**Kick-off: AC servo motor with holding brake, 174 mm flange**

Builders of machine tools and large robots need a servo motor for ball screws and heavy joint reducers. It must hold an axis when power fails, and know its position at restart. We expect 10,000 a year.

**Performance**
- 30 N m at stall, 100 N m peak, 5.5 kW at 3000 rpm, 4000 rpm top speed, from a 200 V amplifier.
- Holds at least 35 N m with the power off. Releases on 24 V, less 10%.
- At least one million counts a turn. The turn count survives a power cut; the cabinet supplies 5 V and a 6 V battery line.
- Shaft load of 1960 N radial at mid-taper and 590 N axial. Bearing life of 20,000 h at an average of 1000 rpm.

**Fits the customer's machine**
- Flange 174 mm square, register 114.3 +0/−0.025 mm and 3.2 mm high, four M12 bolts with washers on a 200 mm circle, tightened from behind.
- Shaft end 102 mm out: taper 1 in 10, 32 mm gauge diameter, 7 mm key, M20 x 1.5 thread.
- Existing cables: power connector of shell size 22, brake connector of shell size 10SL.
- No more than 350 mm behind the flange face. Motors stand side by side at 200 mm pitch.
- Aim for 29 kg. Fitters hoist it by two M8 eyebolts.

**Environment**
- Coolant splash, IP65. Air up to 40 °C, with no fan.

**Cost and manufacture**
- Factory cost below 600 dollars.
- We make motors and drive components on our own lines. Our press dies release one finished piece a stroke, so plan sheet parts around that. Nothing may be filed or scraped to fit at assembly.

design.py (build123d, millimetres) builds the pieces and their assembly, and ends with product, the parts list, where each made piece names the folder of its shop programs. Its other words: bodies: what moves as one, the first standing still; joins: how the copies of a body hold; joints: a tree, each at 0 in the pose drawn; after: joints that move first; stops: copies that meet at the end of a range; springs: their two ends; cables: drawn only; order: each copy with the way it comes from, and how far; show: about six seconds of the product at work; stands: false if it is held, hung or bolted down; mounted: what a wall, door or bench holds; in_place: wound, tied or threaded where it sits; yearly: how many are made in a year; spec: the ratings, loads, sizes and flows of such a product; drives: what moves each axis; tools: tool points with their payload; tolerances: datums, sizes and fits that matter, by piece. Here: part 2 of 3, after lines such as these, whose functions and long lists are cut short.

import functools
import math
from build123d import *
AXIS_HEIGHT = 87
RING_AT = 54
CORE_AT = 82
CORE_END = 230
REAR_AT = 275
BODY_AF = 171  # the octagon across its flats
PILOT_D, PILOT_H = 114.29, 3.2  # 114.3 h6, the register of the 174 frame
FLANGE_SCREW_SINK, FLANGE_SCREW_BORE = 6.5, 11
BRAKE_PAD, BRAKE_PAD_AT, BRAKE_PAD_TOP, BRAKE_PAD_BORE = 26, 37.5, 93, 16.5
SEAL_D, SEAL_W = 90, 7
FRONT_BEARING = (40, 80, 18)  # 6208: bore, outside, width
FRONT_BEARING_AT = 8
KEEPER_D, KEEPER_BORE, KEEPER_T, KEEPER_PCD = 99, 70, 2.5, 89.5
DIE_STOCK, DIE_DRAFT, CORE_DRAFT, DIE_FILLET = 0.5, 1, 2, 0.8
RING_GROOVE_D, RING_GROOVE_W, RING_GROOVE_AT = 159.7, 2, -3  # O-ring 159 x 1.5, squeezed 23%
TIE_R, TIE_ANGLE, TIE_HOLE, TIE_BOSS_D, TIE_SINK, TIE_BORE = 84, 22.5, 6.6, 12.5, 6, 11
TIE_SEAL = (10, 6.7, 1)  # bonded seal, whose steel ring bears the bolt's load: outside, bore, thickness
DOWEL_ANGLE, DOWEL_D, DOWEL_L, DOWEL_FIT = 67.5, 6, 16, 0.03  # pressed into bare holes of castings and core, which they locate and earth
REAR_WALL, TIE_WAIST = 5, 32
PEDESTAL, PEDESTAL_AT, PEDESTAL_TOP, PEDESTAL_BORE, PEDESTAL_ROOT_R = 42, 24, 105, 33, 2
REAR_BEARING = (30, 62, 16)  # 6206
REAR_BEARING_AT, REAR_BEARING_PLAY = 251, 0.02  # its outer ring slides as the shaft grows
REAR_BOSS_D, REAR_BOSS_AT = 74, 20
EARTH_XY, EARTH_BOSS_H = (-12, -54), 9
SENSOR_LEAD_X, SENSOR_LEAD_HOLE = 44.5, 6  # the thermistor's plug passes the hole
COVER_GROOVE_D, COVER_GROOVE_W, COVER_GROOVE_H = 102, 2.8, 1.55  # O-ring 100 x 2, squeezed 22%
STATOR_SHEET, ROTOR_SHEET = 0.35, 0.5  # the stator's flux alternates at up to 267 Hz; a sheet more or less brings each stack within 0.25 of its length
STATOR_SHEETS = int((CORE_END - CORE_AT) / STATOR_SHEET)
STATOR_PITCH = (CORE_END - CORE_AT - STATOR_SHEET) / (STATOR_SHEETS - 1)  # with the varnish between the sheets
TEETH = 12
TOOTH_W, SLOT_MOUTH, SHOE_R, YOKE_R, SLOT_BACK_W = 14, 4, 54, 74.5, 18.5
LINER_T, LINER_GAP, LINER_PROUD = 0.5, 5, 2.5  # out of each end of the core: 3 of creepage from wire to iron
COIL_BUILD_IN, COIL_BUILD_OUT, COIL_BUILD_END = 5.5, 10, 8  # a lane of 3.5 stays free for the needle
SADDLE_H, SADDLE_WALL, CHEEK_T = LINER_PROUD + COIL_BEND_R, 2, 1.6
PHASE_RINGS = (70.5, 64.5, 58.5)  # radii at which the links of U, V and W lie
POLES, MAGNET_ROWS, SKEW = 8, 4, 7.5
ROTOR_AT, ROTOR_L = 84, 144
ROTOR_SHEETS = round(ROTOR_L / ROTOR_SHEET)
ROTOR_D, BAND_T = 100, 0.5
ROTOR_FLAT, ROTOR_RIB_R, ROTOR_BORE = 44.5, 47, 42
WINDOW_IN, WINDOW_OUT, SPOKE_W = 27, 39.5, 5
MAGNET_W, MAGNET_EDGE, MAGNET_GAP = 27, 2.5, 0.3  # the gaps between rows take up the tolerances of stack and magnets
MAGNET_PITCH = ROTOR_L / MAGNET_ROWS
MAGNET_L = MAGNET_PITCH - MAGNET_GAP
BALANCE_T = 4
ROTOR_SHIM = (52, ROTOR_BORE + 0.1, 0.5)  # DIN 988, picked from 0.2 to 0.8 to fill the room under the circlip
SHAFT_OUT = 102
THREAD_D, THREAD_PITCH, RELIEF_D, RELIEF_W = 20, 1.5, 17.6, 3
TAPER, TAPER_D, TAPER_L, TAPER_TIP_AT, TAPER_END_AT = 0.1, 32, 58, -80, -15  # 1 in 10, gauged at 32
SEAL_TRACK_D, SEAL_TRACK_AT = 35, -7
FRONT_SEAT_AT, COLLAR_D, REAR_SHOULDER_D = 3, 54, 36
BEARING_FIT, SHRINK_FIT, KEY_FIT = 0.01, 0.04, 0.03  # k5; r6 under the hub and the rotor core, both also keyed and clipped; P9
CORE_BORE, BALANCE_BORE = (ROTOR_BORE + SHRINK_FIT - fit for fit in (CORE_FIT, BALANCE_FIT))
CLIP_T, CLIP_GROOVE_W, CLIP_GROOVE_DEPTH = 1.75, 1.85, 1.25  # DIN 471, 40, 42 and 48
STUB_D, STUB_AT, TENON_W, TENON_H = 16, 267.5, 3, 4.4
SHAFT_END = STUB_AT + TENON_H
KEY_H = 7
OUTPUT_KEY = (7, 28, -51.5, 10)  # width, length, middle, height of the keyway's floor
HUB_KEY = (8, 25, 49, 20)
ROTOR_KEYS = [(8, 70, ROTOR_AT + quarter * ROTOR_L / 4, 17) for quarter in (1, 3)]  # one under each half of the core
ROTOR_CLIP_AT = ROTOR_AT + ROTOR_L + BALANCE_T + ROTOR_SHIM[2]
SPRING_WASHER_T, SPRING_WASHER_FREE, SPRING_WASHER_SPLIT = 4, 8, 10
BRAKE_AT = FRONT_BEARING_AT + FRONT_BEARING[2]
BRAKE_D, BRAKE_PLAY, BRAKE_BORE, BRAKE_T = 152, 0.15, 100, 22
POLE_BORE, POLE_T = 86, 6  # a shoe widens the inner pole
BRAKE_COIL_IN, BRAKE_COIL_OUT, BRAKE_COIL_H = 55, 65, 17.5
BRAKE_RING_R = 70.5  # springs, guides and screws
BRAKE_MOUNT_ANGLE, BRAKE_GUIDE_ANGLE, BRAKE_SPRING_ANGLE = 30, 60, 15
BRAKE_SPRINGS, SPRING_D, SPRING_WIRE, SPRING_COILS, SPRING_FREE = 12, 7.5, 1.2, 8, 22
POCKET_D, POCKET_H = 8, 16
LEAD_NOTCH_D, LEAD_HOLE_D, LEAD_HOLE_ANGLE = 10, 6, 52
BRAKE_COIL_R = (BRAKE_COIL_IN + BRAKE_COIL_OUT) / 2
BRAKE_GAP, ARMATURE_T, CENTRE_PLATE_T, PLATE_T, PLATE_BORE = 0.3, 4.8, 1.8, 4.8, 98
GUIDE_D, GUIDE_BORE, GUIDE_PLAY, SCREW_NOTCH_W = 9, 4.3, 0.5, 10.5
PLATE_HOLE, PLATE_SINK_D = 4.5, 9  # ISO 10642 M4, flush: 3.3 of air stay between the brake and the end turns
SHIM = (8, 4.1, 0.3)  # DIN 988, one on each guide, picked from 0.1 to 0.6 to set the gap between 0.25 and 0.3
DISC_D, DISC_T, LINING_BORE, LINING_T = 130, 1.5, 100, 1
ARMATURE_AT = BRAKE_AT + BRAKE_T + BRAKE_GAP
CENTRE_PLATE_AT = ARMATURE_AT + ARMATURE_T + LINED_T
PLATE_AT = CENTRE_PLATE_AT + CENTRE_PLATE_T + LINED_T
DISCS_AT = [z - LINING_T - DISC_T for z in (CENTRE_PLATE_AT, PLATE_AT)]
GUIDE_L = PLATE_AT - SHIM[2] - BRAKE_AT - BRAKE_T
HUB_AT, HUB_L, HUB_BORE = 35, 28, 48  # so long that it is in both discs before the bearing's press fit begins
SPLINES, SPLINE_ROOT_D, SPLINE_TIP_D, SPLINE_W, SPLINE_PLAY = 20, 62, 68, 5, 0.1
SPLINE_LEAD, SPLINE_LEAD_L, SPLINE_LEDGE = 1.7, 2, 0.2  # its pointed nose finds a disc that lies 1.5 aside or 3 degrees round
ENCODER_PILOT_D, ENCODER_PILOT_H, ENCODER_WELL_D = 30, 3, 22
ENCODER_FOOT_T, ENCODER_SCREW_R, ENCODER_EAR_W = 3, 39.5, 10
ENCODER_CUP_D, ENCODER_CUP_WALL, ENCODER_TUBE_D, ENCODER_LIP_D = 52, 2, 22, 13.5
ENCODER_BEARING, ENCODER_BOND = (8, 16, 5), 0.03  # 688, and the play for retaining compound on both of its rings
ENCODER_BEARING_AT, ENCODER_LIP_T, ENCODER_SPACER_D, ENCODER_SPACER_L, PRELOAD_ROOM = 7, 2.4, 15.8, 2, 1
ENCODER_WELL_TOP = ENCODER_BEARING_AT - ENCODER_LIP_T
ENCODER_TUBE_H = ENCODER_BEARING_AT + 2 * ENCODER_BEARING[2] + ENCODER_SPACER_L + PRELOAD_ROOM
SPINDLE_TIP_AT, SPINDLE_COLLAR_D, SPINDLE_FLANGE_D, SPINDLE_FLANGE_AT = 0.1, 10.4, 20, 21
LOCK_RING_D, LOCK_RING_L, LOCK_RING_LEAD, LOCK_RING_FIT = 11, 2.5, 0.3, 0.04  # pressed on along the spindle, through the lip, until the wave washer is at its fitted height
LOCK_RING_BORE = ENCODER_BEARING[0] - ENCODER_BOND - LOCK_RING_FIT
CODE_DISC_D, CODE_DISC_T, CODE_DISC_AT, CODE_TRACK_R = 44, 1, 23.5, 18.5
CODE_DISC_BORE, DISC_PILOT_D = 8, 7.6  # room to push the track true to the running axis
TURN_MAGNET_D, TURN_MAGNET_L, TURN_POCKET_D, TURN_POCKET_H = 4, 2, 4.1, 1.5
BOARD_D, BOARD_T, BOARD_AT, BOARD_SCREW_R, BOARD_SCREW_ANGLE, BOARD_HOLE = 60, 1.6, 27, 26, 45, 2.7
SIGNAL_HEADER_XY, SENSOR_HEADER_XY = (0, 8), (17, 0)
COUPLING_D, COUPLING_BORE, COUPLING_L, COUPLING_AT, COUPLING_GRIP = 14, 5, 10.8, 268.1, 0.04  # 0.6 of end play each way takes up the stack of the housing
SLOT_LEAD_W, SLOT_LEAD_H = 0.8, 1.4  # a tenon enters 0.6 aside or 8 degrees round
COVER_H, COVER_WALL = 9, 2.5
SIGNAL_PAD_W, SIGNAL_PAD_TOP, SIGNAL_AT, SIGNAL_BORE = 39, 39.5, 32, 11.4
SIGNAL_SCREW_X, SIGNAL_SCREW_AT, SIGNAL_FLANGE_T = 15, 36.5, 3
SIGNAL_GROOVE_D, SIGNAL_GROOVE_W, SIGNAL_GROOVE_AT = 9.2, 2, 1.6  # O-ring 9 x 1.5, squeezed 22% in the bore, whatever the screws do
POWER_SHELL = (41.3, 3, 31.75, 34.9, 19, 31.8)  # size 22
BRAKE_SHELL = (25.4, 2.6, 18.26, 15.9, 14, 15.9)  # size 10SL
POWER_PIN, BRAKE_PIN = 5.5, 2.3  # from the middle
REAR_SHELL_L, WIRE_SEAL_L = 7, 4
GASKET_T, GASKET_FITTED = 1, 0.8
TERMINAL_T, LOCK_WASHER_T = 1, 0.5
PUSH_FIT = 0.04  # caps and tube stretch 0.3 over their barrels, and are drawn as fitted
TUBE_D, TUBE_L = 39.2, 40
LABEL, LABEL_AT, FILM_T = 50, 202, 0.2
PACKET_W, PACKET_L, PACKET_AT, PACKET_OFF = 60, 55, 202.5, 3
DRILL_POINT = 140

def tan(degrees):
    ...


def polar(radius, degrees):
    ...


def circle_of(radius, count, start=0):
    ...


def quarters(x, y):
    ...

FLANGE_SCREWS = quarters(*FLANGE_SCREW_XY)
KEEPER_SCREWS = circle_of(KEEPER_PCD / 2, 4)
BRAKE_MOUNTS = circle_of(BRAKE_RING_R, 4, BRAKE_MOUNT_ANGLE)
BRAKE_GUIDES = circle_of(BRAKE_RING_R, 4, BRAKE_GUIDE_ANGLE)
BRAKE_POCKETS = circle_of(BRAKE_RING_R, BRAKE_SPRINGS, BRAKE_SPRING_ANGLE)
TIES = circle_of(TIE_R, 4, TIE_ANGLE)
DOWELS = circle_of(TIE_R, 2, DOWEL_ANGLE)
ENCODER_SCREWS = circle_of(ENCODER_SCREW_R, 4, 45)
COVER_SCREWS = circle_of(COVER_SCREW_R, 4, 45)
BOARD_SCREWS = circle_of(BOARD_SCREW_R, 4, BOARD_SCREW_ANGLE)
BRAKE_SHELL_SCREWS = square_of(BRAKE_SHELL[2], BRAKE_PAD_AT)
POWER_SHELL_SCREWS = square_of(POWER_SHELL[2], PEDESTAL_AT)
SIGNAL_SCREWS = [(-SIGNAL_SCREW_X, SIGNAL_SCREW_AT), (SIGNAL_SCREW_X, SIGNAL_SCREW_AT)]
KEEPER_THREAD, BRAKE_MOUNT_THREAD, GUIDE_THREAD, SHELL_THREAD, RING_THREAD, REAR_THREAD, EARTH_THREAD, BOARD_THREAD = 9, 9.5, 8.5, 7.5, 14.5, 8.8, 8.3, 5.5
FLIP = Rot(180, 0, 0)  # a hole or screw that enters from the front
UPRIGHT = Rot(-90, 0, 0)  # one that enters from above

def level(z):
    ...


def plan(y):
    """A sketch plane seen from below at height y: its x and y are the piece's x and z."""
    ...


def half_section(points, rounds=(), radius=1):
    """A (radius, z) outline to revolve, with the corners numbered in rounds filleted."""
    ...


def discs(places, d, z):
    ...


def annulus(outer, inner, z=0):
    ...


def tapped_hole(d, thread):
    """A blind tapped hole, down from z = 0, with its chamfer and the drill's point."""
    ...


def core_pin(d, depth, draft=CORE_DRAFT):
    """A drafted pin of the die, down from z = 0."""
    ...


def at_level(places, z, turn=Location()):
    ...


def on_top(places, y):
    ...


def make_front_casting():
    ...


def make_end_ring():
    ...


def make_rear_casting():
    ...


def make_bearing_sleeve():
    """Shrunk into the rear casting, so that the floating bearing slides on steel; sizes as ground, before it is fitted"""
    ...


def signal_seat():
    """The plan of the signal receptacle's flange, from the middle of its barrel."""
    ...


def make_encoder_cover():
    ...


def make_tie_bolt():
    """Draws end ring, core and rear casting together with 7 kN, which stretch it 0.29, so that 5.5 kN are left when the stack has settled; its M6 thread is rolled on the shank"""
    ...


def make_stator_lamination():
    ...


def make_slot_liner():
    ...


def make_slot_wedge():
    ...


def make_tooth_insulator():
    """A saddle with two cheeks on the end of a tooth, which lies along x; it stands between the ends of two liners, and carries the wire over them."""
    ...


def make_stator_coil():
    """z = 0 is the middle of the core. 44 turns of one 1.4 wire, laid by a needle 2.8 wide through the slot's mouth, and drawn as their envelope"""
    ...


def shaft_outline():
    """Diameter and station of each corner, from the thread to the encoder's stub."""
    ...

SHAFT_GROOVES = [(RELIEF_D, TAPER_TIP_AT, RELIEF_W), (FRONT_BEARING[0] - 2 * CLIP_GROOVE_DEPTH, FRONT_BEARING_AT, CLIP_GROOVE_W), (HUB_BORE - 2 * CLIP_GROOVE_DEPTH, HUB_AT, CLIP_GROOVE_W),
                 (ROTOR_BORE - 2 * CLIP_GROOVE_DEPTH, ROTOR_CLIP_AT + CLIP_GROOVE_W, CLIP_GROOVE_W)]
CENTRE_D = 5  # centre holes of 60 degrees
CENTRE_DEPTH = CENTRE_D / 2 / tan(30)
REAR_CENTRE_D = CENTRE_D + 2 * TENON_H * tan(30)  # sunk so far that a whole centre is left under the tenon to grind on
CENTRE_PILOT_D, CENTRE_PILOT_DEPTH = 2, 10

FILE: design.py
def make_shaft():
    with BuildPart() as shaft:
        revolve(half_section([(0, CENTRE_DEPTH - SHAFT_OUT), (CENTRE_D / 2, -SHAFT_OUT), *[(d / 2, z) for d, z in shaft_outline()], (REAR_CENTRE_D / 2, SHAFT_END), (0, STUB_AT - CENTRE_DEPTH)]), Axis.Z)
        pilot, pilot_end = CENTRE_PILOT_D / 2, SHAFT_END - CENTRE_PILOT_DEPTH
        revolve(half_section([(0, SHAFT_END), (pilot, SHAFT_END), (pilot, pilot_end), (0, pilot_end - pilot / tan(DRILL_POINT / 2))]), Axis.Z, mode=Mode.SUBTRACT)
        for floor, z, width in SHAFT_GROOVES:
            extrude(annulus(COLLAR_D, floor, z), amount=-width, mode=Mode.SUBTRACT)
        for width, length, middle, floor in (OUTPUT_KEY, HUB_KEY, *ROTOR_KEYS):
            with BuildSketch(plan(floor)):
                with Locations((0, middle)):
                    SlotCenterToCenter(length - width, width - KEY_FIT, rotation=90)
            extrude(amount=-COLLAR_D / 2, mode=Mode.SUBTRACT)
        with BuildSketch(level(STUB_AT)):  # the tenon that drives the encoder, a lug on each side of the centre
            with GridLocations(0, TENON_W + STUB_D, 1, 2):
                Rectangle(2 * STUB_D, STUB_D)
        extrude(amount=TENON_H, mode=Mode.SUBTRACT)
    return shaft.part


def make_key(key):
    """Round-ended; z = 0 is the keyway's floor."""
    width, length = key[:2]
    with BuildPart() as part:
        with BuildSketch():
            SlotOverall(length, width, rotation=90)
        extrude(amount=KEY_H)
        chamfer(part.edges().filter_by(Plane.XY), 0.3)
    return part.part


def make_rotor_lamination():
    """Its keyway stands half the skew off a pole, so that the sheets of the rear half are turned over"""
    with BuildSketch() as window:
        Circle(WINDOW_OUT)
        Circle(WINDOW_IN, mode=Mode.SUBTRACT)
        with PolarLocations(0, POLES // 2, 180 / POLES + SKEW / 2, 180):
            Rectangle(ROTOR_D, SPOKE_W, mode=Mode.SUBTRACT)
        fillet(window.vertices(), 3)
    with BuildPart() as lamination:
        with BuildSketch():
            Circle(ROTOR_RIB_R)
            with PolarLocations(ROTOR_FLAT + 5, POLES, SKEW / 2):
                Rectangle(10, MAGNET_W + 0.2, mode=Mode.SUBTRACT)
            add(window.sketch, mode=Mode.SUBTRACT)
            Circle(CORE_BORE / 2, mode=Mode.SUBTRACT)
            RectangleRounded(ROTOR_KEYS[0][0] + 0.04, ROTOR_KEYS[0][3] + KEY_H + 0.3, 0.4, align=(Align.CENTER, Align.MIN), mode=Mode.SUBTRACT)
        extrude(amount=ROTOR_SHEET)
    return lamination.part


def make_magnet():
    """Crowned, on a flat of the core that faces +x"""
    crown, half = ROTOR_D / 2 - BAND_T, MAGNET_W / 2
    with BuildPart() as magnet:
        with BuildSketch():
            with BuildLine():
                Polyline((ROTOR_FLAT + MAGNET_EDGE, half), (ROTOR_FLAT, half), (ROTOR_FLAT, -half), (ROTOR_FLAT + MAGNET_EDGE, -half))
                ThreePointArc((ROTOR_FLAT + MAGNET_EDGE, -half), (crown, 0), (ROTOR_FLAT + MAGNET_EDGE, half))
            make_face()
        extrude(amount=MAGNET_L)
    return magnet.part


def make_ring(outer, inner, height):
    with BuildPart() as ring:
        extrude(annulus(outer, inner), amount=height)
    return ring.part


def make_balance_plate():
    """Closes the rotor core, and is drilled at its rim to balance it"""
    with BuildPart() as plate:
        extrude(annulus(ROTOR_D - 2 * BAND_T, BALANCE_BORE), amount=BALANCE_T)
        chamfer(plate.edges().filter_by(GeomType.CIRCLE).group_by(SortBy.RADIUS)[0].sort_by(Axis.Z)[0], 0.5)
    return plate.part


def make_bearing_keeper():
    """Traps the outer ring of the front bearing"""
    with BuildPart() as keeper:
        extrude(annulus(KEEPER_D, KEEPER_BORE), amount=KEEPER_T)
        extrude(discs(KEEPER_SCREWS, 4.5, 0), amount=KEEPER_T, mode=Mode.SUBTRACT)
    return keeper.part


# ---- Brake
def brake_body_outline():
    outer, bore = (BRAKE_D - BRAKE_PLAY) / 2, BRAKE_BORE / 2
    return [(bore, 0), (outer - 0.5, 0), (outer, 0.5), (outer, BRAKE_T), (POLE_BORE / 2, BRAKE_T), (POLE_BORE / 2, BRAKE_T - POLE_T), (bore, BRAKE_T - POLE_T)]


def make_brake_magnet_body():
    with BuildPart() as body:
        revolve(half_section(brake_body_outline()), Axis.Z)
        extrude(annulus(2 * BRAKE_COIL_OUT, 2 * BRAKE_COIL_IN, BRAKE_T), amount=-BRAKE_COIL_H, mode=Mode.SUBTRACT)
        # the coil's leads leave through the back, and pass the rim in a notch
        extrude(discs([polar(BRAKE_COIL_R, LEAD_HOLE_ANGLE)], LEAD_HOLE_D, 0), amount=BRAKE_T, mode=Mode.SUBTRACT)
        extrude(discs([(0, BRAKE_D / 2)], LEAD_NOTCH_D, 0), amount=BRAKE_T, mode=Mode.SUBTRACT)
        extrude(discs(BRAKE_POCKETS, POCKET_D, BRAKE_T), amount=-POCKET_H, mode=Mode.SUBTRACT)
        extrude(discs(BRAKE_MOUNTS, 5.5, 0), amount=BRAKE_T, mode=Mode.SUBTRACT)
        with Locations(*at_level(BRAKE_GUIDES, BRAKE_T)):
            add(tapped_hole(4, GUIDE_THREAD), mode=Mode.SUBTRACT)
    return body.part


def make_brake_coil():
    """The winding in its resin, with a nose that takes the leads through the magnet body; z = 0 is the groove's floor."""
    with BuildPart() as coil:
        extrude(annulus(2 * BRAKE_COIL_OUT - 0.2, 2 * BRAKE_COIL_IN + 0.2), amount=BRAKE_COIL_H - 0.8)
        extrude(discs([polar(BRAKE_COIL_R, LEAD_HOLE_ANGLE)], LEAD_HOLE_D - 0.1, 0), amount=BRAKE_COIL_H - BRAKE_T - 1)
    return coil.part


def notched_ring(bore, notches):
    """The outline of armature, centre plate and brake plate, with open notches: (first angle, width), four of each."""
    with BuildSketch() as outline:
        Circle(BRAKE_D / 2)
        for angle, width in notches:
            with PolarLocations(BRAKE_RING_R + 10, 4, angle):
                SlotCenterToCenter(20, width, mode=Mode.SUBTRACT)
        fillet([v for v in outline.vertices() if math.hypot(v.X, v.Y) > BRAKE_D / 2 - 0.01 and abs(v.Y) > 1], 2)
        Circle(bore / 2, mode=Mode.SUBTRACT)
    return outline.sketch


GUIDED_NOTCHES = [(BRAKE_MOUNT_ANGLE, SCREW_NOTCH_W), (BRAKE_GUIDE_ANGLE, GUIDE_D + GUIDE_PLAY)]


def make_armature():
    with BuildPart() as armature:
        extrude(notched_ring(POLE_BORE, GUIDED_NOTCHES), amount=ARMATURE_T)
    return armature.part


def make_centre_plate():
    """Floats on the guides between the two discs."""
    with BuildPart() as plate:
        extrude(notched_ring(PLATE_BORE, GUIDED_NOTCHES), amount=CENTRE_PLATE_T)
    return plate.part


def make_brake_plate():
    with BuildPart() as plate:
        extrude(notched_ring(PLATE_BORE, GUIDED_NOTCHES[:1]), amount=PLATE_T)
        with Locations(*at_level(BRAKE_GUIDES, PLATE_T)):
            CounterSinkHole(PLATE_HOLE / 2, PLATE_SINK_D / 2, PLATE_T, 90)
    return plate.part


def make_brake_guide():
    with BuildPart() as guide:
        extrude(annulus(GUIDE_D, GUIDE_BORE), amount=GUIDE_L)
        chamfer(guide.edges().filter_by(GeomType.CIRCLE).group_by(SortBy.RADIUS)[-1], 0.3)
    return guide.part


def make_brake_spring():
    return make_ring(SPRING_D, SPRING_D - 2 * SPRING_WIRE, POCKET_H + BRAKE_GAP)


def spline_outline(flank=0.0, radial=0.0, z=0):
    """Straight-sided splines, so much larger on each flank and at tip and root."""
    root = SPLINE_ROOT_D / 2 + radial
    with BuildSketch(level(z)) as outline:
        with PolarLocations(0, SPLINES // 2, 0, 180):
            Rectangle(SPLINE_TIP_D + 2 * radial, SPLINE_W + 2 * flank)
        Circle(root)
        fillet([v for v in outline.vertices() if math.hypot(v.X, v.Y) > root - 1], 0.6)
    return outline.sketch


def make_brake_hub():
    with BuildPart() as hub:
        loft([spline_outline(-SPLINE_LEAD, -SPLINE_LEAD), spline_outline(-SPLINE_LEDGE, -SPLINE_LEDGE, SPLINE_LEAD_L)], ruled=True)
        extrude(spline_outline(z=SPLINE_LEAD_L), amount=HUB_L - SPLINE_LEAD_L)
        with BuildSketch():
            Circle(HUB_BORE / 2)
            RectangleRounded(HUB_KEY[0] + 0.04, HUB_KEY[3] + KEY_H + 0.3, 0.3, align=(Align.CENTER, Align.MIN))
        extrude(amount=HUB_L, mode=Mode.SUBTRACT)
    return hub.part


def make_brake_disc():
    with BuildPart() as disc:
        extrude(discs([(0, 0)], DISC_D, 0), amount=DISC_T)
        extrude(spline_outline(SPLINE_PLAY, 3 * SPLINE_PLAY), amount=DISC_T, mode=Mode.SUBTRACT)
    return disc.part


def make_brake_lining():
    return make_ring(DISC_D, LINING_BORE, LINING_T)


# ---- Encoder
@functools.cache
def encoder_base_raw():
    """The die casting, parted at the underside of its foot."""
    under, cup, slope = -DIE_STOCK, ENCODER_CUP_D / 2, tan(CORE_DRAFT)
    top, tube_top, rise = BOARD_AT + DIE_STOCK, ENCODER_TUBE_H, BOARD_AT - ENCODER_FOOT_T
    bore, lip, pilot, well = ENCODER_BEARING[1] / 2 - DIE_STOCK, ENCODER_LIP_D / 2 - DIE_STOCK, ENCODER_PILOT_D / 2 + DIE_STOCK, ENCODER_WELL_D / 2
    with BuildPart() as base:
        with BuildSketch(level(under)) as foot:
            Circle(cup + 2)
            with PolarLocations(0, 2, 45, 180):
                SlotCenterToCenter(2 * ENCODER_SCREW_R, ENCODER_EAR_W)
            fillet([v for v in foot.vertices() if abs(math.hypot(v.X, v.Y) - cup - 2) < 0.01 and abs(v.Y) > 1], 5)
        extrude(amount=ENCODER_FOOT_T - under, taper=CORE_DRAFT)
        revolve(half_section([(0, under - ENCODER_PILOT_H), (pilot, under - ENCODER_PILOT_H), (pilot + 0.2, under), (cup, under), (cup + rise * tan(DIE_DRAFT), ENCODER_FOOT_T), (cup, top), (0, top)]), Axis.Z)
        inner, tube = cup - ENCODER_CUP_WALL, ENCODER_TUBE_D / 2
        revolve(half_section([(0, top), (0, tube_top), (tube, tube_top), (tube + (tube_top - ENCODER_FOOT_T) * slope, ENCODER_FOOT_T), (inner - rise * slope, ENCODER_FOOT_T), (inner, top)], rounds=(3, 4)),
                Axis.Z, mode=Mode.SUBTRACT)
        extrude(discs(BOARD_SCREWS, 7, ENCODER_FOOT_T - 1), amount=top - ENCODER_FOOT_T + 1, taper=1.2)
        revolve(half_section([(0, under - ENCODER_PILOT_H), (well, under - ENCODER_PILOT_H), (well - 2, ENCODER_WELL_TOP), (lip, ENCODER_WELL_TOP), (lip + 0.2, ENCODER_BEARING_AT + DIE_STOCK), (bore - 0.4, ENCODER_BEARING_AT + DIE_STOCK),
                              (bore + 0.2, tube_top), (0, tube_top)]), Axis.Z, mode=Mode.SUBTRACT)
        with Locations(*at_level(ENCODER_SCREWS, ENCODER_FOOT_T)):
            add(core_pin(4.9, ENCODER_FOOT_T - under, 4), mode=Mode.SUBTRACT)
    return base.part


def encoder_base_envelope():
    pilot, bore, lip = ENCODER_PILOT_D / 2 - 0.025, (ENCODER_BEARING[1] + ENCODER_BOND) / 2, ENCODER_LIP_D / 2
    return [(lip, -ENCODER_PILOT_H), (pilot - 0.5, -ENCODER_PILOT_H), (pilot, 0.5 - ENCODER_PILOT_H), (pilot, 0), (50, 0), (50, BOARD_AT), (bore + 0.4, BOARD_AT), (bore + 0.4, ENCODER_TUBE_H),
            (bore, ENCODER_TUBE_H - 0.4), (bore, ENCODER_BEARING_AT), (lip, ENCODER_BEARING_AT)]


def make_encoder_base():
    with BuildPart() as base:
        add(encoder_base_raw())
        revolve(half_section(encoder_base_envelope()), Axis.Z, mode=Mode.INTERSECT)
        with Locations(*at_level(BOARD_SCREWS, BOARD_AT)):
            add(tapped_hole(2.5, BOARD_THREAD), mode=Mode.SUBTRACT)
    return base.part


def spindle_outline():
    """Diameter and height of each corner, from the tenon to the pilot of the code disc."""
    seat, top = ENCODER_BEARING[0] - ENCODER_BOND, CODE_DISC_AT + CODE_DISC_T
    return [(seat - 0.6, SPINDLE_TIP_AT), (seat, SPINDLE_TIP_AT + 0.3), (seat, ENCODER_TUBE_H), (SPINDLE_COLLAR_D, ENCODER_TUBE_H), (SPINDLE_COLLAR_D, SPINDLE_FLANGE_AT),
            (SPINDLE_FLANGE_D, SPINDLE_FLANGE_AT), (SPINDLE_FLANGE_D, CODE_DISC_AT), (DISC_PILOT_D, CODE_DISC_AT), (DISC_PILOT_D, top - 0.3), (DISC_PILOT_D - 0.6, top)]


def make_encoder_spindle():
    with BuildPart() as spindle:
        revolve(half_section([(0, SPINDLE_TIP_AT), *[(d / 2, z) for d, z in spindle_outline()], (0, CODE_DISC_AT + CODE_DISC_T)]), Axis.Z)
        extrude(discs([(0, 0)], TURN_POCKET_D, CODE_DISC_AT + CODE_DISC_T), amount=-TURN_POCKET_H, mode=Mode.SUBTRACT)
        with BuildSketch(level(SPINDLE_TIP_AT)):
            with GridLocations(TENON_W + 10, 0, 2, 1):
                Rectangle(10, 10)
        extrude(amount=TENON_H, mode=Mode.SUBTRACT)
    return spindle.part


def make_encoder_spacer():
    return make_ring(ENCODER_SPACER_D, ENCODER_LIP_D, ENCODER_SPACER_L)


def make_lock_ring():
    """z = 0 is its outer end."""
    outer, bore, land = LOCK_RING_D / 2, LOCK_RING_BORE / 2, LOCK_RING_L - LOCK_RING_LEAD
    with BuildPart() as ring:
        revolve(half_section([(bore, 0), (outer, 0), (outer, land), (outer - LOCK_RING_LEAD, LOCK_RING_L), (bore + LOCK_RING_LEAD, LOCK_RING_L), (bore, land)]), Axis.Z)
    return ring.part


def make_coupling(stock=0.0):
    """An Oldham disc: a slot in each end, at right angles, which grips the tenons without backlash behind its lead-in."""
    with BuildPart() as coupling:
        for end in (-1, 1):
            extrude(discs([(0, 0)], COUPLING_D, COUPLING_L / 2), amount=end * COUPLING_L / 2, taper=1)
        half = (TENON_W - COUPLING_GRIP) / 2
        for across, mouth, inward in ((Plane.XZ, COUPLING_L, -1), (Plane.YZ, 0, 1)):
            flank = [(half + SLOT_LEAD_W, mouth), (half - stock, mouth + inward * SLOT_LEAD_H * (1 + stock / SLOT_LEAD_W)), (half - stock, mouth + inward * TENON_H)]
            with BuildSketch(across):
                Polygon(*flank, *[(-u, z) for u, z in reversed(flank)], align=None)
            extrude(amount=COUPLING_D, both=True, mode=Mode.SUBTRACT)
        for end in (-1, 1):
            extrude(discs([(0, 0)], COUPLING_BORE, COUPLING_L / 2), amount=end * COUPLING_L / 2, taper=-1, mode=Mode.SUBTRACT)
    return coupling.part


def make_encoder_board():
    with BuildPart() as board:
        extrude(discs([(0, 0)], BOARD_D, 0), amount=BOARD_T)
        extrude(discs(BOARD_SCREWS, BOARD_HOLE, 0), amount=BOARD_T, mode=Mode.SUBTRACT)
    return board.part


# ---- Bought parts
def make_screw(d, length, head_d, head_h, key, crown=0.0):
    """A hexagon socket screw; a crown makes it a button head."""
    edge = 0.1 * d
    top = [(head_d / 2, head_h - crown), (head_d * 0.36, head_h - crown * 0.35), (head_d * 0.25, head_h)] if crown else [(head_d / 2, head_h - edge), (head_d / 2 - edge, head_h)]
    with BuildPart() as screw:
        revolve(half_section([(0, -length), (d / 2 - edge, -length), (d / 2, edge - length), (d / 2, 0), (head_d / 2, 0), *top, (0, head_h)]), Axis.Z)
        with BuildSketch(level(head_h)):
            RegularPolygon(key / 2, 6, major_radius=False)
        extrude(amount=-0.55 * head_h, mode=Mode.SUBTRACT)
    return screw.part


def make_countersunk_screw(d, length, key):
    """ISO 10642; z = 0 is the top of its head."""
    head, edge = 1.12 * d, 0.1 * d
    with BuildPart() as screw:
        revolve(half_section([(0, -length), (d / 2 - edge, -length), (d / 2, edge - length), (d / 2, d / 2 - head), (head, 0), (0, 0)]), Axis.Z)
        with BuildSketch():
            RegularPolygon(key / 2, 6, major_radius=False)
        extrude(amount=-0.4 * d, mode=Mode.SUBTRACT)
    return screw.part


def make_pan_screw(d, length, head_d, head_h, point=0.3):
    with BuildPart() as screw:
        revolve(half_section([(0, -length), (max(d / 2 - point, 0.3), -length), (d / 2, point - length), (d / 2, 0), (head_d / 2, 0), (head_d / 2, head_h), (0, head_h)], rounds=(5,), radius=head_h / 2), Axis.Z)
        with BuildSketch(level(head_h)):
            Rectangle(0.55 * head_d, 0.25 * d)
            Rectangle(0.25 * d, 0.55 * head_d)
        extrude(amount=-0.55 * head_h, mode=Mode.SUBTRACT)
    return screw.part

def make_nut():
    with BuildPart() as nut:
        with BuildSketch():
            RegularPolygon(15, 6, major_radius=False)
        extrude(amount=18)
        revolve(half_section([(THREAD_D / 2 + 0.8, 0), (14.5, 0), (17.5, 1.7), (17.5, 16.3), (14.5, 18), (THREAD_D / 2 + 0.8, 18), (THREAD_D / 2, 17.2), (THREAD_D / 2, 0.8)]), Axis.Z, mode=Mode.INTERSECT)
    return nut.part


def make_spring_washer():
    """DIN 127 B: one open turn, which bears on the nut and on the shaft's shoulder with its two ends."""
    outer, bore, rise = 33.6, 20.2, SPRING_WASHER_FREE - SPRING_WASHER_T + 0.4
    with BuildPart() as washer:
        with BuildSketch(Plane.XZ) as section:
            with Locations(((outer + bore) / 4, SPRING_WASHER_T / 2 - 0.2)):
                Rectangle((outer - bore) / 2, SPRING_WASHER_T)
            fillet(section.vertices().group_by(Axis.X)[-1], 1.2)
        sweep(path=Edge.make_helix(rise / 0.985, rise, (outer + bore) / 4), is_frenet=True)
        Box(2 * outer, 2 * outer, SPRING_WASHER_FREE, align=(Align.CENTER, Align.CENTER, Align.MIN), mode=Mode.INTERSECT)
    return washer.part


def make_bearing_ring(size, inner):
    """One ring of a sealed ball bearing; the outer one carries the seals and the balls, which run in the inner one's groove."""
    bore, outer, width = size[0] / 2, size[1] / 2, size[2]
    split, edge = bore + 0.32 * (outer - bore), min(1, width / 25)
    race = outer - 0.26 * (outer - bore)
    with BuildPart() as ring:
        if inner:
            revolve(half_section([(bore + edge, 0), (split, 0), (split, width), (bore + edge, width), (bore, width - edge), (bore, edge)]), Axis.Z)
        else:
            revolve(half_section([(race, 0), (outer - edge, 0), (outer, edge), (outer, width - edge), (outer - edge, width), (race, width), (race, width - 0.3), (split + 0.03, width - 0.3),
                                  (split + 0.03, 0.3), (race, 0.3)]), Axis.Z)
        with Locations((0, 0, width / 2)):
            ball = 0.31 * (outer - bore)
            Torus((outer + bore) / 2, ball if inner else ball - 0.03, mode=Mode.SUBTRACT if inner else Mode.ADD)
    return ring.part


def make_snap_ring(shaft_d):
    """DIN 471, in its groove."""
    groove = shaft_d / 2 - CLIP_GROOVE_DEPTH
    with BuildPart() as ring:
        with BuildSketch():
            with Locations((0, 1)):
                Circle(groove + 3.6)
            with Locations((0, -groove - 2.5)):
                RectangleRounded(14, 7, 2)
            Circle(groove, mode=Mode.SUBTRACT)
            Rectangle(3, shaft_d, align=(Align.CENTER, Align.MAX), mode=Mode.SUBTRACT)
            with Locations((-4.2, -groove - 3), (4.2, -groove - 3)):
                Circle(1.25, mode=Mode.SUBTRACT)
        extrude(amount=CLIP_T)
    return ring.part


def make_waves(outer, inner, thickness, height, count):
    wave = lambda d: Edge.make_spline([Vector(*polar(d / 2, a), (height - thickness) * (1 + math.cos(math.radians(count * a))) / 2) for a in range(0, 360, 36 // count)], periodic=True)
    with BuildPart() as spring:
        add(Solid.extrude(Face.make_surface_from_curves(wave(inner), wave(outer)), (0, 0, thickness)))
    return spring.part


def make_wave_spring():
    """Four waves, 4.3 high when free and 110 N as fitted; drawn 0.3 higher than its room"""
    return make_waves(61, 53, 0.6, REAR_AT - REAR_WALL - REAR_BEARING_AT - REAR_BEARING[2] + 0.3, 4)


def make_preload_washer():
    """Pushes the outer rings of the encoder's bearings apart: 1.6 high when free and 12 N as fitted; drawn 0.2 higher than its room"""
    return make_waves(15.6, 13, 0.2, PRELOAD_ROOM + 0.2, 3)


def make_o_ring(middle_d, cord):
    with BuildPart() as ring:
        Torus(middle_d / 2, cord / 2)
    return ring.part


def make_shaft_seal():
    """Rubber on a steel case, with ten pairs of moulded marks and a sprung lip; lip and rim are drawn as fitted"""
    outer, track = SEAL_D / 2, SEAL_TRACK_D / 2
    with BuildPart() as seal:
        revolve(half_section([(26.3, 0.3), (outer - 0.5, 0.3), (outer, 0.8), (outer, SEAL_W - 0.6), (outer - 0.6, SEAL_W), (outer - 2.2, SEAL_W), (outer - 2.2, 2.5), (28, 2.5), (26.5, 5.3), (track + 1.5, 5.3),
                              (track, 4.6), (track, 4), (track + 0.8, 3), (track, 1.2), (track, 0.6), (track + 1.6, 0.6), (track + 3.2, 4), (25.3, 4)]), Axis.Z)
        with BuildSketch(level(0.3)):
            add(annulus(73, 72.2))
            with PolarLocations(36.3, 10, 25):
                Rectangle(6, 9, mode=Mode.SUBTRACT)
                with GridLocations(0, 2, 1, 2):
                    Rectangle(5, 0.8)
        extrude(amount=0.4, mode=Mode.SUBTRACT)
    return seal.part


def make_dowel():
    with BuildPart() as dowel:
        Cylinder(DOWEL_D / 2, DOWEL_L, align=(Align.CENTER, Align.CENTER, Align.MIN))
        chamfer(dowel.edges().filter_by(GeomType.CIRCLE), 0.6)
    return dowel.part


def shell_flange(shell):
    with BuildSketch() as outline:
        RectangleRounded(shell[0], shell[0], 3.5)
        with GridLocations(shell[2], shell[2], 2, 2):
            Circle(1.6, mode=Mode.SUBTRACT)
    return outline.sketch


def make_receptacle(shell, pins, pin_d):
    """A sealed box-mounted receptacle with its polarising key, and pins that are crimped on the leads and click in through wire seals; z = 0 is the back of its flange."""
    flange_t, barrel, length, rear = shell[1], shell[3], shell[4], shell[5]
    with BuildPart() as receptacle:
        extrude(shell_flange(shell), amount=flange_t)
        fillet(receptacle.faces().sort_by(Axis.Z)[-1].outer_wire().edges(), 0.6)
        extrude(annulus(barrel, barrel - 4, flange_t), amount=length)
        extrude(discs([(0, 0)], rear, 0), amount=-REAR_SHELL_L)
        with Locations((0, barrel / 2 - 2, flange_t)):
            Box(1.6, 2, length - 1, align=(Align.CENTER, Align.CENTER, Align.MIN))
        extrude(discs(pins, pin_d, flange_t), amount=length - 4)
        extrude(discs(pins, pin_d + 1.4, -REAR_SHELL_L), amount=-WIRE_SEAL_L)
    return receptacle.part


def make_gasket(outline, bore):
    with BuildPart() as gasket:
        extrude(outline, amount=GASKET_T)
        Cylinder(bore / 2, 4 * GASKET_T, mode=Mode.SUBTRACT)
    return gasket.part


def signal_flange():
    with BuildSketch() as outline:
        add(signal_seat(), rotation=180)
        with Locations(*[(x, SIGNAL_AT - z) for x, z in SIGNAL_SCREWS]):
            Circle(1.6, mode=Mode.SUBTRACT)
    return outline.sketch


def make_signal_receptacle():
    with BuildPart() as receptacle:
        extrude(signal_flange(), amount=SIGNAL_FLANGE_T)
        extrude(annulus(12, 9.5, SIGNAL_FLANGE_T), amount=7.5)
        extrude(discs([(0, 0)], SIGNAL_BORE - 0.1, 0), amount=-5.2)
        extrude(annulus(SIGNAL_BORE, SIGNAL_GROOVE_D, -SIGNAL_GROOVE_AT), amount=SIGNAL_GROOVE_W / 2, both=True, mode=Mode.SUBTRACT)
        extrude(discs([*circle_of(3.2, 8), *circle_of(1, 2)], 0.6, SIGNAL_FLANGE_T), amount=5)
    return receptacle.part


def make_dust_cap(outer, bore, depth, top, edge):
    with BuildPart() as cap:
        revolve(half_section([(bore / 2, 0), (outer / 2, 0), (outer / 2, depth + top), (0, depth + top), (0, depth), (bore / 2, depth)], rounds=(2,), radius=edge), Axis.Z)
    return cap.part


def make_grommet():
    """Slit, so that it goes round the leads when their plug is through the hole; drawn closed"""
    waist, lip, bore = SENSOR_LEAD_HOLE / 2, SENSOR_LEAD_HOLE / 2 + 1.2, 1.4
    with BuildPart() as grommet:
        revolve(half_section([(bore, -1), (lip, -1), (lip, 0), (waist, 0), (waist, REAR_WALL), (lip, REAR_WALL), (lip, REAR_WALL + 1), (bore, REAR_WALL + 1)], rounds=(1, 6), radius=0.7), Axis.Z)
    return grommet.part


def make_toothed_washer():
    """DIN 6798 A, pressed flat."""
    with BuildPart() as washer:
        with BuildSketch():
            add(annulus(8, 4.3))
            with PolarLocations(4, 11):
                Rectangle(1.8, 0.5, mode=Mode.SUBTRACT)
        extrude(amount=LOCK_WASHER_T)
    return washer.part


def make_ring_terminal():
    with BuildPart() as terminal:
        with BuildSketch():
            Circle(4.5)
            Rectangle(5, 9, align=(Align.CENTER, Align.MIN))
            Circle(2.15, mode=Mode.SUBTRACT)
        extrude(amount=TERMINAL_T)
        with Locations(Pos(0, 10.5, 2.8) * UPRIGHT):
            Cylinder(2.7, 8)
    return terminal.part


def make_block(length, width, height, corner=0.5):
    with BuildPart() as block:
        with BuildSketch():
            RectangleRounded(length, width, corner)
        extrude(amount=height)
    return block.part


def make_turn_magnet():
    with BuildPart() as magnet:
        Cylinder(TURN_MAGNET_D / 2, TURN_MAGNET_L, align=(Align.CENTER, Align.CENTER, Align.MIN))
    return magnet.part


def make_header(ways):
    """A side-entry header whose wires leave toward +y, drawn in one with its keyed, latched plug"""
    width = 1.25 * ways + 3.25
    with BuildPart() as header:
        Box(width, 4.1, 4.25, align=(Align.CENTER, Align.CENTER, Align.MIN))
        with Locations((0, 3, 0.5)):
            Box(width - 2, 3.6, 3.2, align=(Align.CENTER, Align.CENTER, Align.MIN))
        with Locations((0, 3, 3.7)):
            Box(1.8, 3.6, 0.9, align=(Align.CENTER, Align.CENTER, Align.MIN))
    return header.part


def make_sticker(side):
    with BuildPart() as sticker:
        with BuildSketch() as outline:
            RegularPolygon(side / math.sqrt(3), 3)
            fillet(outline.vertices(), side / 30)
        extrude(amount=FILM_T)
    return sticker.part


def make_tape():
    """Laps from the packet down onto the motor."""
    with BuildPart() as tape:
        with BuildSketch(Plane.YZ):
            rise = 11 * tan(DIE_DRAFT)
            Polygon((11, rise), (11, rise + FILM_T), (1, 1.5 * FILM_T), (0.3, 3 * FILM_T), (-10, 3 * FILM_T), (-10, 2 * FILM_T), (0, 2 * FILM_T), (0, 0), align=None)
        extrude(amount=15.2, both=True)
    return tape.part


# ---- Places in the product
MOTOR = Location(Plane((0, 0, AXIS_HEIGHT), x_dir=(0, 1, 0), z_dir=(1, 0, 0)))


def station(z, turn=0):
    return MOTOR * Pos(0, 0, z) * Rot(0, 0, turn)


def world(x, y, z):
    return [z, x, AXIS_HEIGHT + y]


def way(x, y, z):
    return [z, x, y]


TOOTH_ANGLES = [360 * k / TEETH for k in range(TEETH)]
SLOT_ANGLES = [a + 180 / TEETH for a in TOOTH_ANGLES]
CORE_MIDDLE = (CORE_AT + CORE_END) / 2
COIL_END = CORE_END + SADDLE_H + COIL_BUILD_END
EARTH_AT = REAR_AT - REAR_WALL - EARTH_BOSS_H
POWER_AT = CORE_END + PEDESTAL_AT
BOARD_TOP = REAR_AT + BOARD_AT + BOARD_T
THERMISTOR_ANGLE, THERMISTOR_R = 0, 59.5
STAR_ANGLES, STAR_R, STAR_L = TOOTH_ANGLES[1::3], 70, 10  # a splice on each coil of V


def on_pad(z, y, x=0):
    return MOTOR * Pos(x, y, z) * UPRIGHT


def on_slant(z, across, layer, turn=0):
    return station(z, 45) * Pos(across, BODY_AF / 2 + layer * FILM_T, 0) * UPRIGHT * Rot(0, 0, turn)


if __name__ == "__main__":
    stator_sheet, rotor_sheet, liner, wedge = make_stator_lamination(), make_rotor_lamination(), make_slot_liner(), make_slot_wedge()
    insulator, coil, magnet, balance_plate, dowel = make_tooth_insulator(), make_stator_coil(), make_magnet(), make_balance_plate(), make_dowel()
    disc, lining, guide, brake_spring, splice = make_brake_disc(), make_brake_lining(), make_brake_guide(), make_brake_spring(), make_block(5, STAR_L, 4, 2)
    small_inner, small_outer = make_bearing_ring(ENCODER_BEARING, True), make_bearing_ring(ENCODER_BEARING, False)
    flange_screw, tie_bolt, brake_screw, m4_screw = make_screw(6, 60, 10, 6, 5), make_tie_bolt(), make_screw(5, 30, 8.5, 5, 4), make_screw(4, 10, 7, 4, 3)
    plate_screw, button_screw = make_countersunk_screw(4, 25, 2.5), make_screw(4, 10, 7.6, 2.2, 2.5, 1.85)
    shell_screw, board_screw, signal_screw = make_pan_screw(3, 10, 5.6, 2.4), make_pan_screw(2.5, 6, 5, 2.1), make_pan_screw(2.9, 9.5, 5.5, 2.4, 2.3)
    tie_seal, shim, rotor_key = make_ring(*TIE_SEAL), make_ring(*SHIM), make_key(ROTOR_KEYS[0])
    large_sticker, small_sticker = make_sticker(35), make_sticker(14)
    ENCODER_BEARINGS_AT = [REAR_AT + ENCODER_BEARING_AT, REAR_AT + ENCODER_TUBE_H - ENCODER_BEARING[2]]
    BRAKE_FLANGE, POWER_FLANGE = (top + GASKET_FITTED for top in (BRAKE_PAD_TOP, PEDESTAL_TOP))
    SQUEEZE = (GASKET_T - GASKET_FITTED) / 2
    assembly = Compound(children=[
        station(0) * make_front_casting(),  # Front casting-1
        station(RING_AT) * make_end_ring(),  # End ring-1
        *[station(CORE_AT + k * STATOR_PITCH) * stator_sheet for k in range(STATOR_SHEETS)],  # Stator lamination
        station(CORE_END) * make_rear_casting(),  # Rear casting-1
        station(REAR_AT) * make_encoder_cover(),  # Encoder cover-1
        *[MOTOR * place * flange_screw for place in at_level(FLANGE_SCREWS, FLANGE_SCREW_SINK, FLIP)],  # Flange screw
        *[MOTOR * place * tie_bolt for place in at_level(TIES, REAR_AT - TIE_SINK + TIE_SEAL[2])],  # Tie bolt
        *[MOTOR * place * tie_seal for place in at_level(TIES, REAR_AT - TIE_SINK)],  # Sealing washer
        *[MOTOR * place * dowel for z in (CORE_AT, CORE_END) for place in at_level(DOWELS, z - DOWEL_L / 2)],  # Dowel
        station(RING_AT + RING_GROOVE_AT) * make_o_ring(RING_GROOVE_D + 1.15, 1.5),  # Spigot O-ring-1
        station(-PILOT_H) * make_shaft_seal(),  # Shaft seal-1
        *[station(CORE_AT - LINER_PROUD, a) * liner for a in SLOT_ANGLES],  # Slot liner
        *[station(CORE_MIDDLE, a) * Location(Plane.YZ.offset(SHOE_R + LINER_T)) * wedge for a in SLOT_ANGLES],  # Slot wedge
        *[station(z, a) * turn * insulator for z, turn in ((CORE_AT, FLIP), (CORE_END, Location())) for a in TOOTH_ANGLES],  # Tooth insulator
        *[station(CORE_MIDDLE, a) * coil for a in TOOTH_ANGLES],  # Stator coil
        *[station(COIL_END, a) * Pos(STAR_R, 0) * splice for a in STAR_ANGLES],  # Star splice
        station(COIL_END, THERMISTOR_ANGLE) * Pos(THERMISTOR_R, 0) * make_block(4, 9, 3, 1.5),  # Thermistor-1
        station(0) * make_shaft(),  # Shaft-1
        on_pad(OUTPUT_KEY[2], OUTPUT_KEY[3]) * make_key(OUTPUT_KEY),  # Output key-1
        station(TAPER_TIP_AT - SPRING_WASHER_FREE, SPRING_WASHER_SPLIT) * make_spring_washer(),  # Spring washer-1
        station(TAPER_TIP_AT - SPRING_WASHER_FREE, 34) * FLIP * make_nut(),  # Shaft nut-1
        *[on_pad(key[2], key[3]) * rotor_key for key in ROTOR_KEYS],  # Rotor key
        station(ROTOR_CLIP_AT - ROTOR_SHIM[2]) * make_ring(*ROTOR_SHIM),  # Rotor shim-1
        station(ROTOR_CLIP_AT) * make_snap_ring(ROTOR_BORE),  # Rotor snap ring-1
        *[station(ROTOR_AT + k * ROTOR_SHEET) * (Location() if k < ROTOR_SHEETS / 2 else Pos(0, 0, ROTOR_SHEET) * Rot(0, 180, 0)) * rotor_sheet for k in range(ROTOR_SHEETS)],  # Rotor lamination
        *[station(ROTOR_AT + row * MAGNET_PITCH + MAGNET_GAP / 2, 360 * pole / POLES + (SKEW if row < MAGNET_ROWS / 2 else -SKEW) / 2) * magnet for row in range(MAGNET_ROWS) for pole in range(POLES)],  # Magnet
        *[station(z) * balance_plate for z in (ROTOR_AT - BALANCE_T, ROTOR_AT + ROTOR_L)],  # Balance plate
        station(ROTOR_AT - BALANCE_T) * make_ring(ROTOR_D, ROTOR_D - 2 * BAND_T + 0.04, ROTOR_L + 2 * BALANCE_T),  # Rotor band-1
        station(FRONT_BEARING_AT) * make_bearing_ring(FRONT_BEARING, True),  # Front bearing inner ring-1
        station(FRONT_BEARING_AT) * make_bearing_ring(FRONT_BEARING, False),  # Front bearing outer ring-1
        station(FRONT_BEARING_AT - CLIP_T) * make_snap_ring(FRONT_BEARING[0]),  # Bearing snap ring-1
        station(BRAKE_AT) * make_bearing_keeper(),  # Bearing keeper-1
        *[MOTOR * place * m4_screw for place in at_level(KEEPER_SCREWS, BRAKE_AT + KEEPER_T)],  # Keeper screw
        station(CORE_END + REAR_BOSS_AT) * make_bearing_sleeve(),  # Bearing sleeve-1
        station(REAR_BEARING_AT) * make_bearing_ring(REAR_BEARING, True),  # Rear bearing inner ring-1
        station(REAR_BEARING_AT) * make_bearing_ring(REAR_BEARING, False),  # Rear bearing outer ring-1
        station(REAR_BEARING_AT + REAR_BEARING[2] - 0.15) * make_wave_spring(),  # Wave spring-1
        station(BRAKE_AT) * make_brake_magnet_body(),  # Brake magnet body-1
        station(BRAKE_AT + BRAKE_T - BRAKE_COIL_H) * make_brake_coil(),  # Brake coil-1
        *[MOTOR * place * brake_spring for place in at_level(BRAKE_POCKETS, BRAKE_AT + BRAKE_T - POCKET_H)],  # Brake spring
        *[MOTOR * place * guide for place in at_level(BRAKE_GUIDES, BRAKE_AT + BRAKE_T)],  # Brake guide
        *[MOTOR * place * shim for place in at_level(BRAKE_GUIDES, PLATE_AT - SHIM[2])],  # Gap shim
        station(ARMATURE_AT) * make_armature(),  # Armature-1
        *[station(z) * disc for z in DISCS_AT],  # Brake disc
        *[station(z + side) * lining for z in DISCS_AT for side in (-LINING_T, DISC_T)],  # Brake lining
        station(CENTRE_PLATE_AT) * make_centre_plate(),  # Centre plate-1
        station(PLATE_AT) * make_brake_plate(),  # Brake plate-1
        *[MOTOR * place * plate_screw for place in at_level(BRAKE_GUIDES, PLATE_AT + PLATE_T)],  # Plate screw
        *[MOTOR * place * brake_screw for place in at_level(BRAKE_MOUNTS, BRAKE_AT + BRAKE_T)],  # Brake screw
        station(HUB_AT) * make_brake_hub(),  # Brake hub-1
        on_pad(HUB_KEY[2], HUB_KEY[3]) * make_key(HUB_KEY),  # Hub key-1
        station(HUB_AT - CLIP_T) * make_snap_ring(HUB_BORE),  # Hub snap ring-1
        on_pad(BRAKE_PAD_AT, BRAKE_PAD_TOP - SQUEEZE) * make_gasket(shell_flange(BRAKE_SHELL), BRAKE_PAD_BORE),  # Brake gasket-1
        on_pad(BRAKE_PAD_AT, BRAKE_FLANGE) * make_receptacle(BRAKE_SHELL, [(-BRAKE_PIN, 0), (BRAKE_PIN, 0)], 1.6),  # Brake receptacle-1
        on_pad(BRAKE_PAD_AT, BRAKE_FLANGE + BRAKE_SHELL[1]) * make_dust_cap(19, BRAKE_SHELL[3] - PUSH_FIT, BRAKE_SHELL[4], 2.5, 4),  # Brake cap-1
        on_pad(POWER_AT, PEDESTAL_TOP - SQUEEZE) * make_gasket(shell_flange(POWER_SHELL), PEDESTAL_BORE),  # Power gasket-1
        on_pad(POWER_AT, POWER_FLANGE) * make_receptacle(POWER_SHELL, quarters(POWER_PIN, POWER_PIN), 3.6),  # Power receptacle-1
        *[MOTOR * place * shell_screw for place in on_top(BRAKE_SHELL_SCREWS, BRAKE_FLANGE + BRAKE_SHELL[1])],  # Receptacle screw
        *[station(CORE_END) * place * shell_screw for place in on_top(POWER_SHELL_SCREWS, POWER_FLANGE + POWER_SHELL[1])],  # Receptacle screw
        on_pad(POWER_AT, POWER_FLANGE + POWER_SHELL[1]) * make_ring(TUBE_D, POWER_SHELL[3] - PUSH_FIT, TUBE_L),  # Cardboard tube-1
        MOTOR * Pos(*EARTH_XY, EARTH_AT) * Rot(0, 0, 90) * Rot(0, 180, 0) * make_ring_terminal(),  # Earth terminal-1
        MOTOR * Pos(*EARTH_XY, EARTH_AT - TERMINAL_T) * FLIP * make_toothed_washer(),  # Earth washer-1
        MOTOR * Pos(*EARTH_XY, EARTH_AT - TERMINAL_T - LOCK_WASHER_T) * FLIP * make_screw(4, 8, 7, 4, 3),  # Earth screw-1
        MOTOR * Pos(SENSOR_LEAD_X, 0, REAR_AT - REAR_WALL) * make_grommet(),  # Grommet-1
        station(COUPLING_AT) * make_coupling(),  # Coupling-1
        station(REAR_AT) * make_encoder_base(),  # Encoder base-1
        *[MOTOR * place * button_screw for place in at_level(ENCODER_SCREWS, REAR_AT + ENCODER_FOOT_T)],  # Encoder screw
        *[station(z) * small_inner for z in ENCODER_BEARINGS_AT],  # Encoder bearing inner ring
        *[station(z) * small_outer for z in ENCODER_BEARINGS_AT],  # Encoder bearing outer ring
        station(ENCODER_BEARINGS_AT[0] + ENCODER_BEARING[2]) * make_encoder_spacer(),  # Encoder spacer-1
        station(REAR_AT) * make_encoder_spindle(),  # Encoder spindle-1
        station(ENCODER_BEARINGS_AT[1] - PRELOAD_ROOM - 0.1) * make_preload_washer(),  # Preload washer-1
        station(ENCODER_BEARINGS_AT[0] - LOCK_RING_L) * make_lock_ring(),  # Lock ring-1
        station(REAR_AT + CODE_DISC_AT + CODE_DISC_T - TURN_POCKET_H) * make_turn_magnet(),  # Turn magnet-1
        station(REAR_AT + CODE_DISC_AT) * make_ring(CODE_DISC_D, CODE_DISC_BORE, CODE_DISC_T),  # Code disc-1
        station(REAR_AT + BOARD_AT) * make_encoder_board(),  # Encoder board-1
        MOTOR * Pos(0, -CODE_TRACK_R, REAR_AT + BOARD_AT) * FLIP * make_block(5, 5, 0.9, 0.2),  # Optical sensor-1
        station(REAR_AT + BOARD_AT) * FLIP * make_block(3, 3, 0.9, 0.2),  # Turn counter-1
        MOTOR * Pos(*SIGNAL_HEADER_XY, BOARD_TOP) * make_header(6),  # Signal header-1
        MOTOR * Pos(*SENSOR_HEADER_XY, BOARD_TOP) * Rot(0, 0, -90) * make_header(2),  # Thermistor header-1
        *[MOTOR * place * board_screw for place in at_level(BOARD_SCREWS, BOARD_TOP)],  # Board screw
        station(REAR_AT - COVER_GROOVE_H / 2) * make_o_ring(COVER_GROOVE_D, 2),  # Cover O-ring-1
        *[MOTOR * place * button_screw for place in at_level(COVER_SCREWS, REAR_AT + COVER_WALL)],  # Cover screw
        on_pad(REAR_AT + SIGNAL_AT, SIGNAL_PAD_TOP - SIGNAL_GROOVE_AT) * make_o_ring(SIGNAL_GROOVE_D + 1.17, 1.5),  # Signal O-ring-1
        on_pad(REAR_AT + SIGNAL_AT, SIGNAL_PAD_TOP) * make_signal_receptacle(),  # Signal receptacle-1
        *[station(REAR_AT) * place * signal_screw for place in on_top(SIGNAL_SCREWS, SIGNAL_PAD_TOP + SIGNAL_FLANGE_T)],  # Signal screw
        on_pad(REAR_AT + SIGNAL_AT, SIGNAL_PAD_TOP + SIGNAL_FLANGE_T + 4.5) * make_dust_cap(15, 12 - PUSH_FIT, 3, 1.5, 0.6),  # Signal cap-1
        on_pad(LABEL_AT, BODY_AF / 2) * make_block(LABEL, LABEL, FILM_T, 1.5),  # Rating label-1
        on_slant(PACKET_AT, PACKET_OFF, 0) * make_block(PACKET_W, PACKET_L, FILM_T),  # Sticker packet-1
        *[on_slant(z, across, 1, turn) * large_sticker for z, across, turn in ((190, -6, -90), (214, 9, 90))],  # Large sticker
        *[on_slant(z, 21.5, 1, turn) * small_sticker for z, turn in ((190.5, 90), (199.5, -90))],  # Small sticker
        on_slant(PACKET_AT + PACKET_L / 2, PACKET_OFF, 0, 180) * make_tape(),  # Packet tape-1
    ])


def copies(name, count, first=1):
    return [f"{name}-{k}" for k in range(first, first + count)]


def made(folder, material, finish):
    return {"folder": folder, "material": material, "finish": finish}


def bought(name, material, finish, grams, **more):
    return {"bought": name, "material": material, "finish": finish, "grams": grams, **more}


def put(names, way_in, travel):
    return {"put": [names] if isinstance(names, str) else names, "from": way_in, "travel": travel}


def band(d, z, size):
    """The limits of a diameter about the piece's axis, on its size as drawn."""
    return {"at": [0, -d / 2, z], "size": size}


def slot_flanks(side):
    """A point on one flank of each slot of the coupling."""
    flank, out, z = side * (TENON_W - COUPLING_GRIP) / 2, (COUPLING_D + COUPLING_BORE) / 4, (SLOT_LEAD_H + TENON_H) / 2
    return [[out, flank, z], [flank, out, COUPLING_L - z]]


FRONT, BEHIND, ABOVE, SLANT = [-1, 0, 0], [1, 0, 0], [0, 0, 1], [0, -math.sqrt(0.5), math.sqrt(0.5)]
STATOR, ROTOR = copies("Stator lamination", STATOR_SHEETS), copies("Rotor lamination", ROTOR_SHEETS)
MAGNETS, COILS = copies("Magnet", POLES * MAGNET_ROWS), copies("Stator coil", TEETH)
LINERS, WEDGES, INSULATORS = copies("Slot liner", TEETH), copies("Slot wedge", TEETH), copies("Tooth insulator", 2 * TEETH)
KEYS = ["Output key-1", "Hub key-1", *copies("Rotor key", len(ROTOR_KEYS))]
ROW_SHEETS = ROTOR_SHEETS // MAGNET_ROWS
SPLICES, DISCS, LININGS = copies("Star splice", len(STAR_ANGLES)), copies("Brake disc", 2), copies("Brake lining", 4)
DOWEL_SHEETS = int(DOWEL_L / 2 / STATOR_PITCH) - 1
DOWEL_FLANKS = [list(Vector(x, y, STATOR_SHEET / 2) + polar((DOWEL_D - DOWEL_FIT) / 2, DOWEL_ANGLE + 90)) for x, y in DOWELS]


def sheet_at(z):
    return STATOR[int((z - CORE_AT) / STATOR_PITCH)]


def lead(d, finish, *points):
    """A cable through (place, direction) pairs given in the motor's own axes."""
    return {"d": d, "finish": finish, "through": [["frame", world(*place), way(*direction)] for place, direction in points]}


def around(radius, angle, z, rise=0.0, sense=1):
    """A point of a lead that runs round the shaft, anticlockwise or (sense -1) clockwise."""
    return (*polar(radius, angle), z), (*polar(sense, angle + 90), rise)


def link(radius, start, end, colour):
    """From the start of one coil, over the end turns, to the start of the phase's next coil; both ends are brazed on and sleeved."""
    middle = [around(radius, start + 20 + (end - start - 40) * k / 2, COIL_END + 6.5) for k in range(3)]
    return lead(LINK_D, colour, around(radius, start + 2, COIL_END, 0.7), *middle, around(radius, end - 2, COIL_END, -0.7))


def star_tail(angle, sense):
    """The sleeved end of a coil of U or W, to the splice on the coil between them; that coil's own end comes up under the splice."""
    start = around(PHASE_RINGS[1], angle - 30 * sense, COIL_END, 0.5, sense)
    return lead(TAIL_D, "yellow plastic", start, around(STAR_R, angle - sense * math.degrees(STAR_L / 2 / STAR_R), COIL_END + 2, 0, sense))


def phase_lead(radius, angle, colour, turn_at, z, pin):
    """Away from the pedestal, round a loop behind the links, and back to its pin."""
    sense, (x, pin_z), (outer, inner) = math.copysign(1, turn_at - angle), pin, LOOP_RADII
    apex = turn_at + 13.5 * sense
    return lead(PHASE_LEAD_D, colour, ((*polar(radius, angle), COIL_END), (*polar(0.8 * sense, angle + 90), 1)), around(outer, turn_at, z, 0, sense),
                ((*polar((outer + inner) / 2 + 1.5, apex), z), (*polar(-1, apex), 0)), around(inner, turn_at, z, 0, -sense),
                ((x, 64, z), (0, 1, 0)), ((x, POWER_SEALS, pin_z), (0, 1, 0)))

def brake_lead(side):
    """From the coil's nose round a loop before the magnet body, which lets the receptacle be lifted 18 to take the pins."""
    radius, x, rim = BRAKE_COIL_R + 1.1 * side, 1.1 * side, BRAKE_D / 2 - 1.7
    return lead(1.8, "blue plastic", ((*polar(radius, LEAD_HOLE_ANGLE), BRAKE_AT - 1), (0, 0, -1)), around(radius, LEAD_HOLE_ANGLE + 11, 13.5), around(radius, 81, 13), ((x, 68, 13), (0, 1, 0)),
                ((x, rim, 19.5), (0, 0, 1)), ((x, rim, BRAKE_PAD_AT - 8.5), (0, 0, 1)), ((BRAKE_PIN * side, BRAKE_SEALS, BRAKE_PAD_AT), (0, 1, 0)))


def thermistor_lead(y):
    """Through the grommet, and up between the encoder's cup and the cover."""
    return lead(1, "white plastic", ((THERMISTOR_R - 2, y, COIL_END + 1.5), (-1, 0, 0)), ((SENSOR_LEAD_X, y, REAR_AT - 18), (0, 0, 1)), ((SENSOR_LEAD_X, y, REAR_AT + 0.5), (0, 0, 1)),
                ((38, y, REAR_AT + 4.6), (-1, 0, 0)), ((32.2, y, REAR_AT + 9), (0, 0, 1)), ((32, y, BOARD_TOP - 2), (0, 0, 1)), ((28, y, BOARD_TOP + 2.1), (-1, 0, 0)),
                ((SENSOR_HEADER_XY[0] + 4.8, y, BOARD_TOP + 2.1), (-1, 0, 0)))
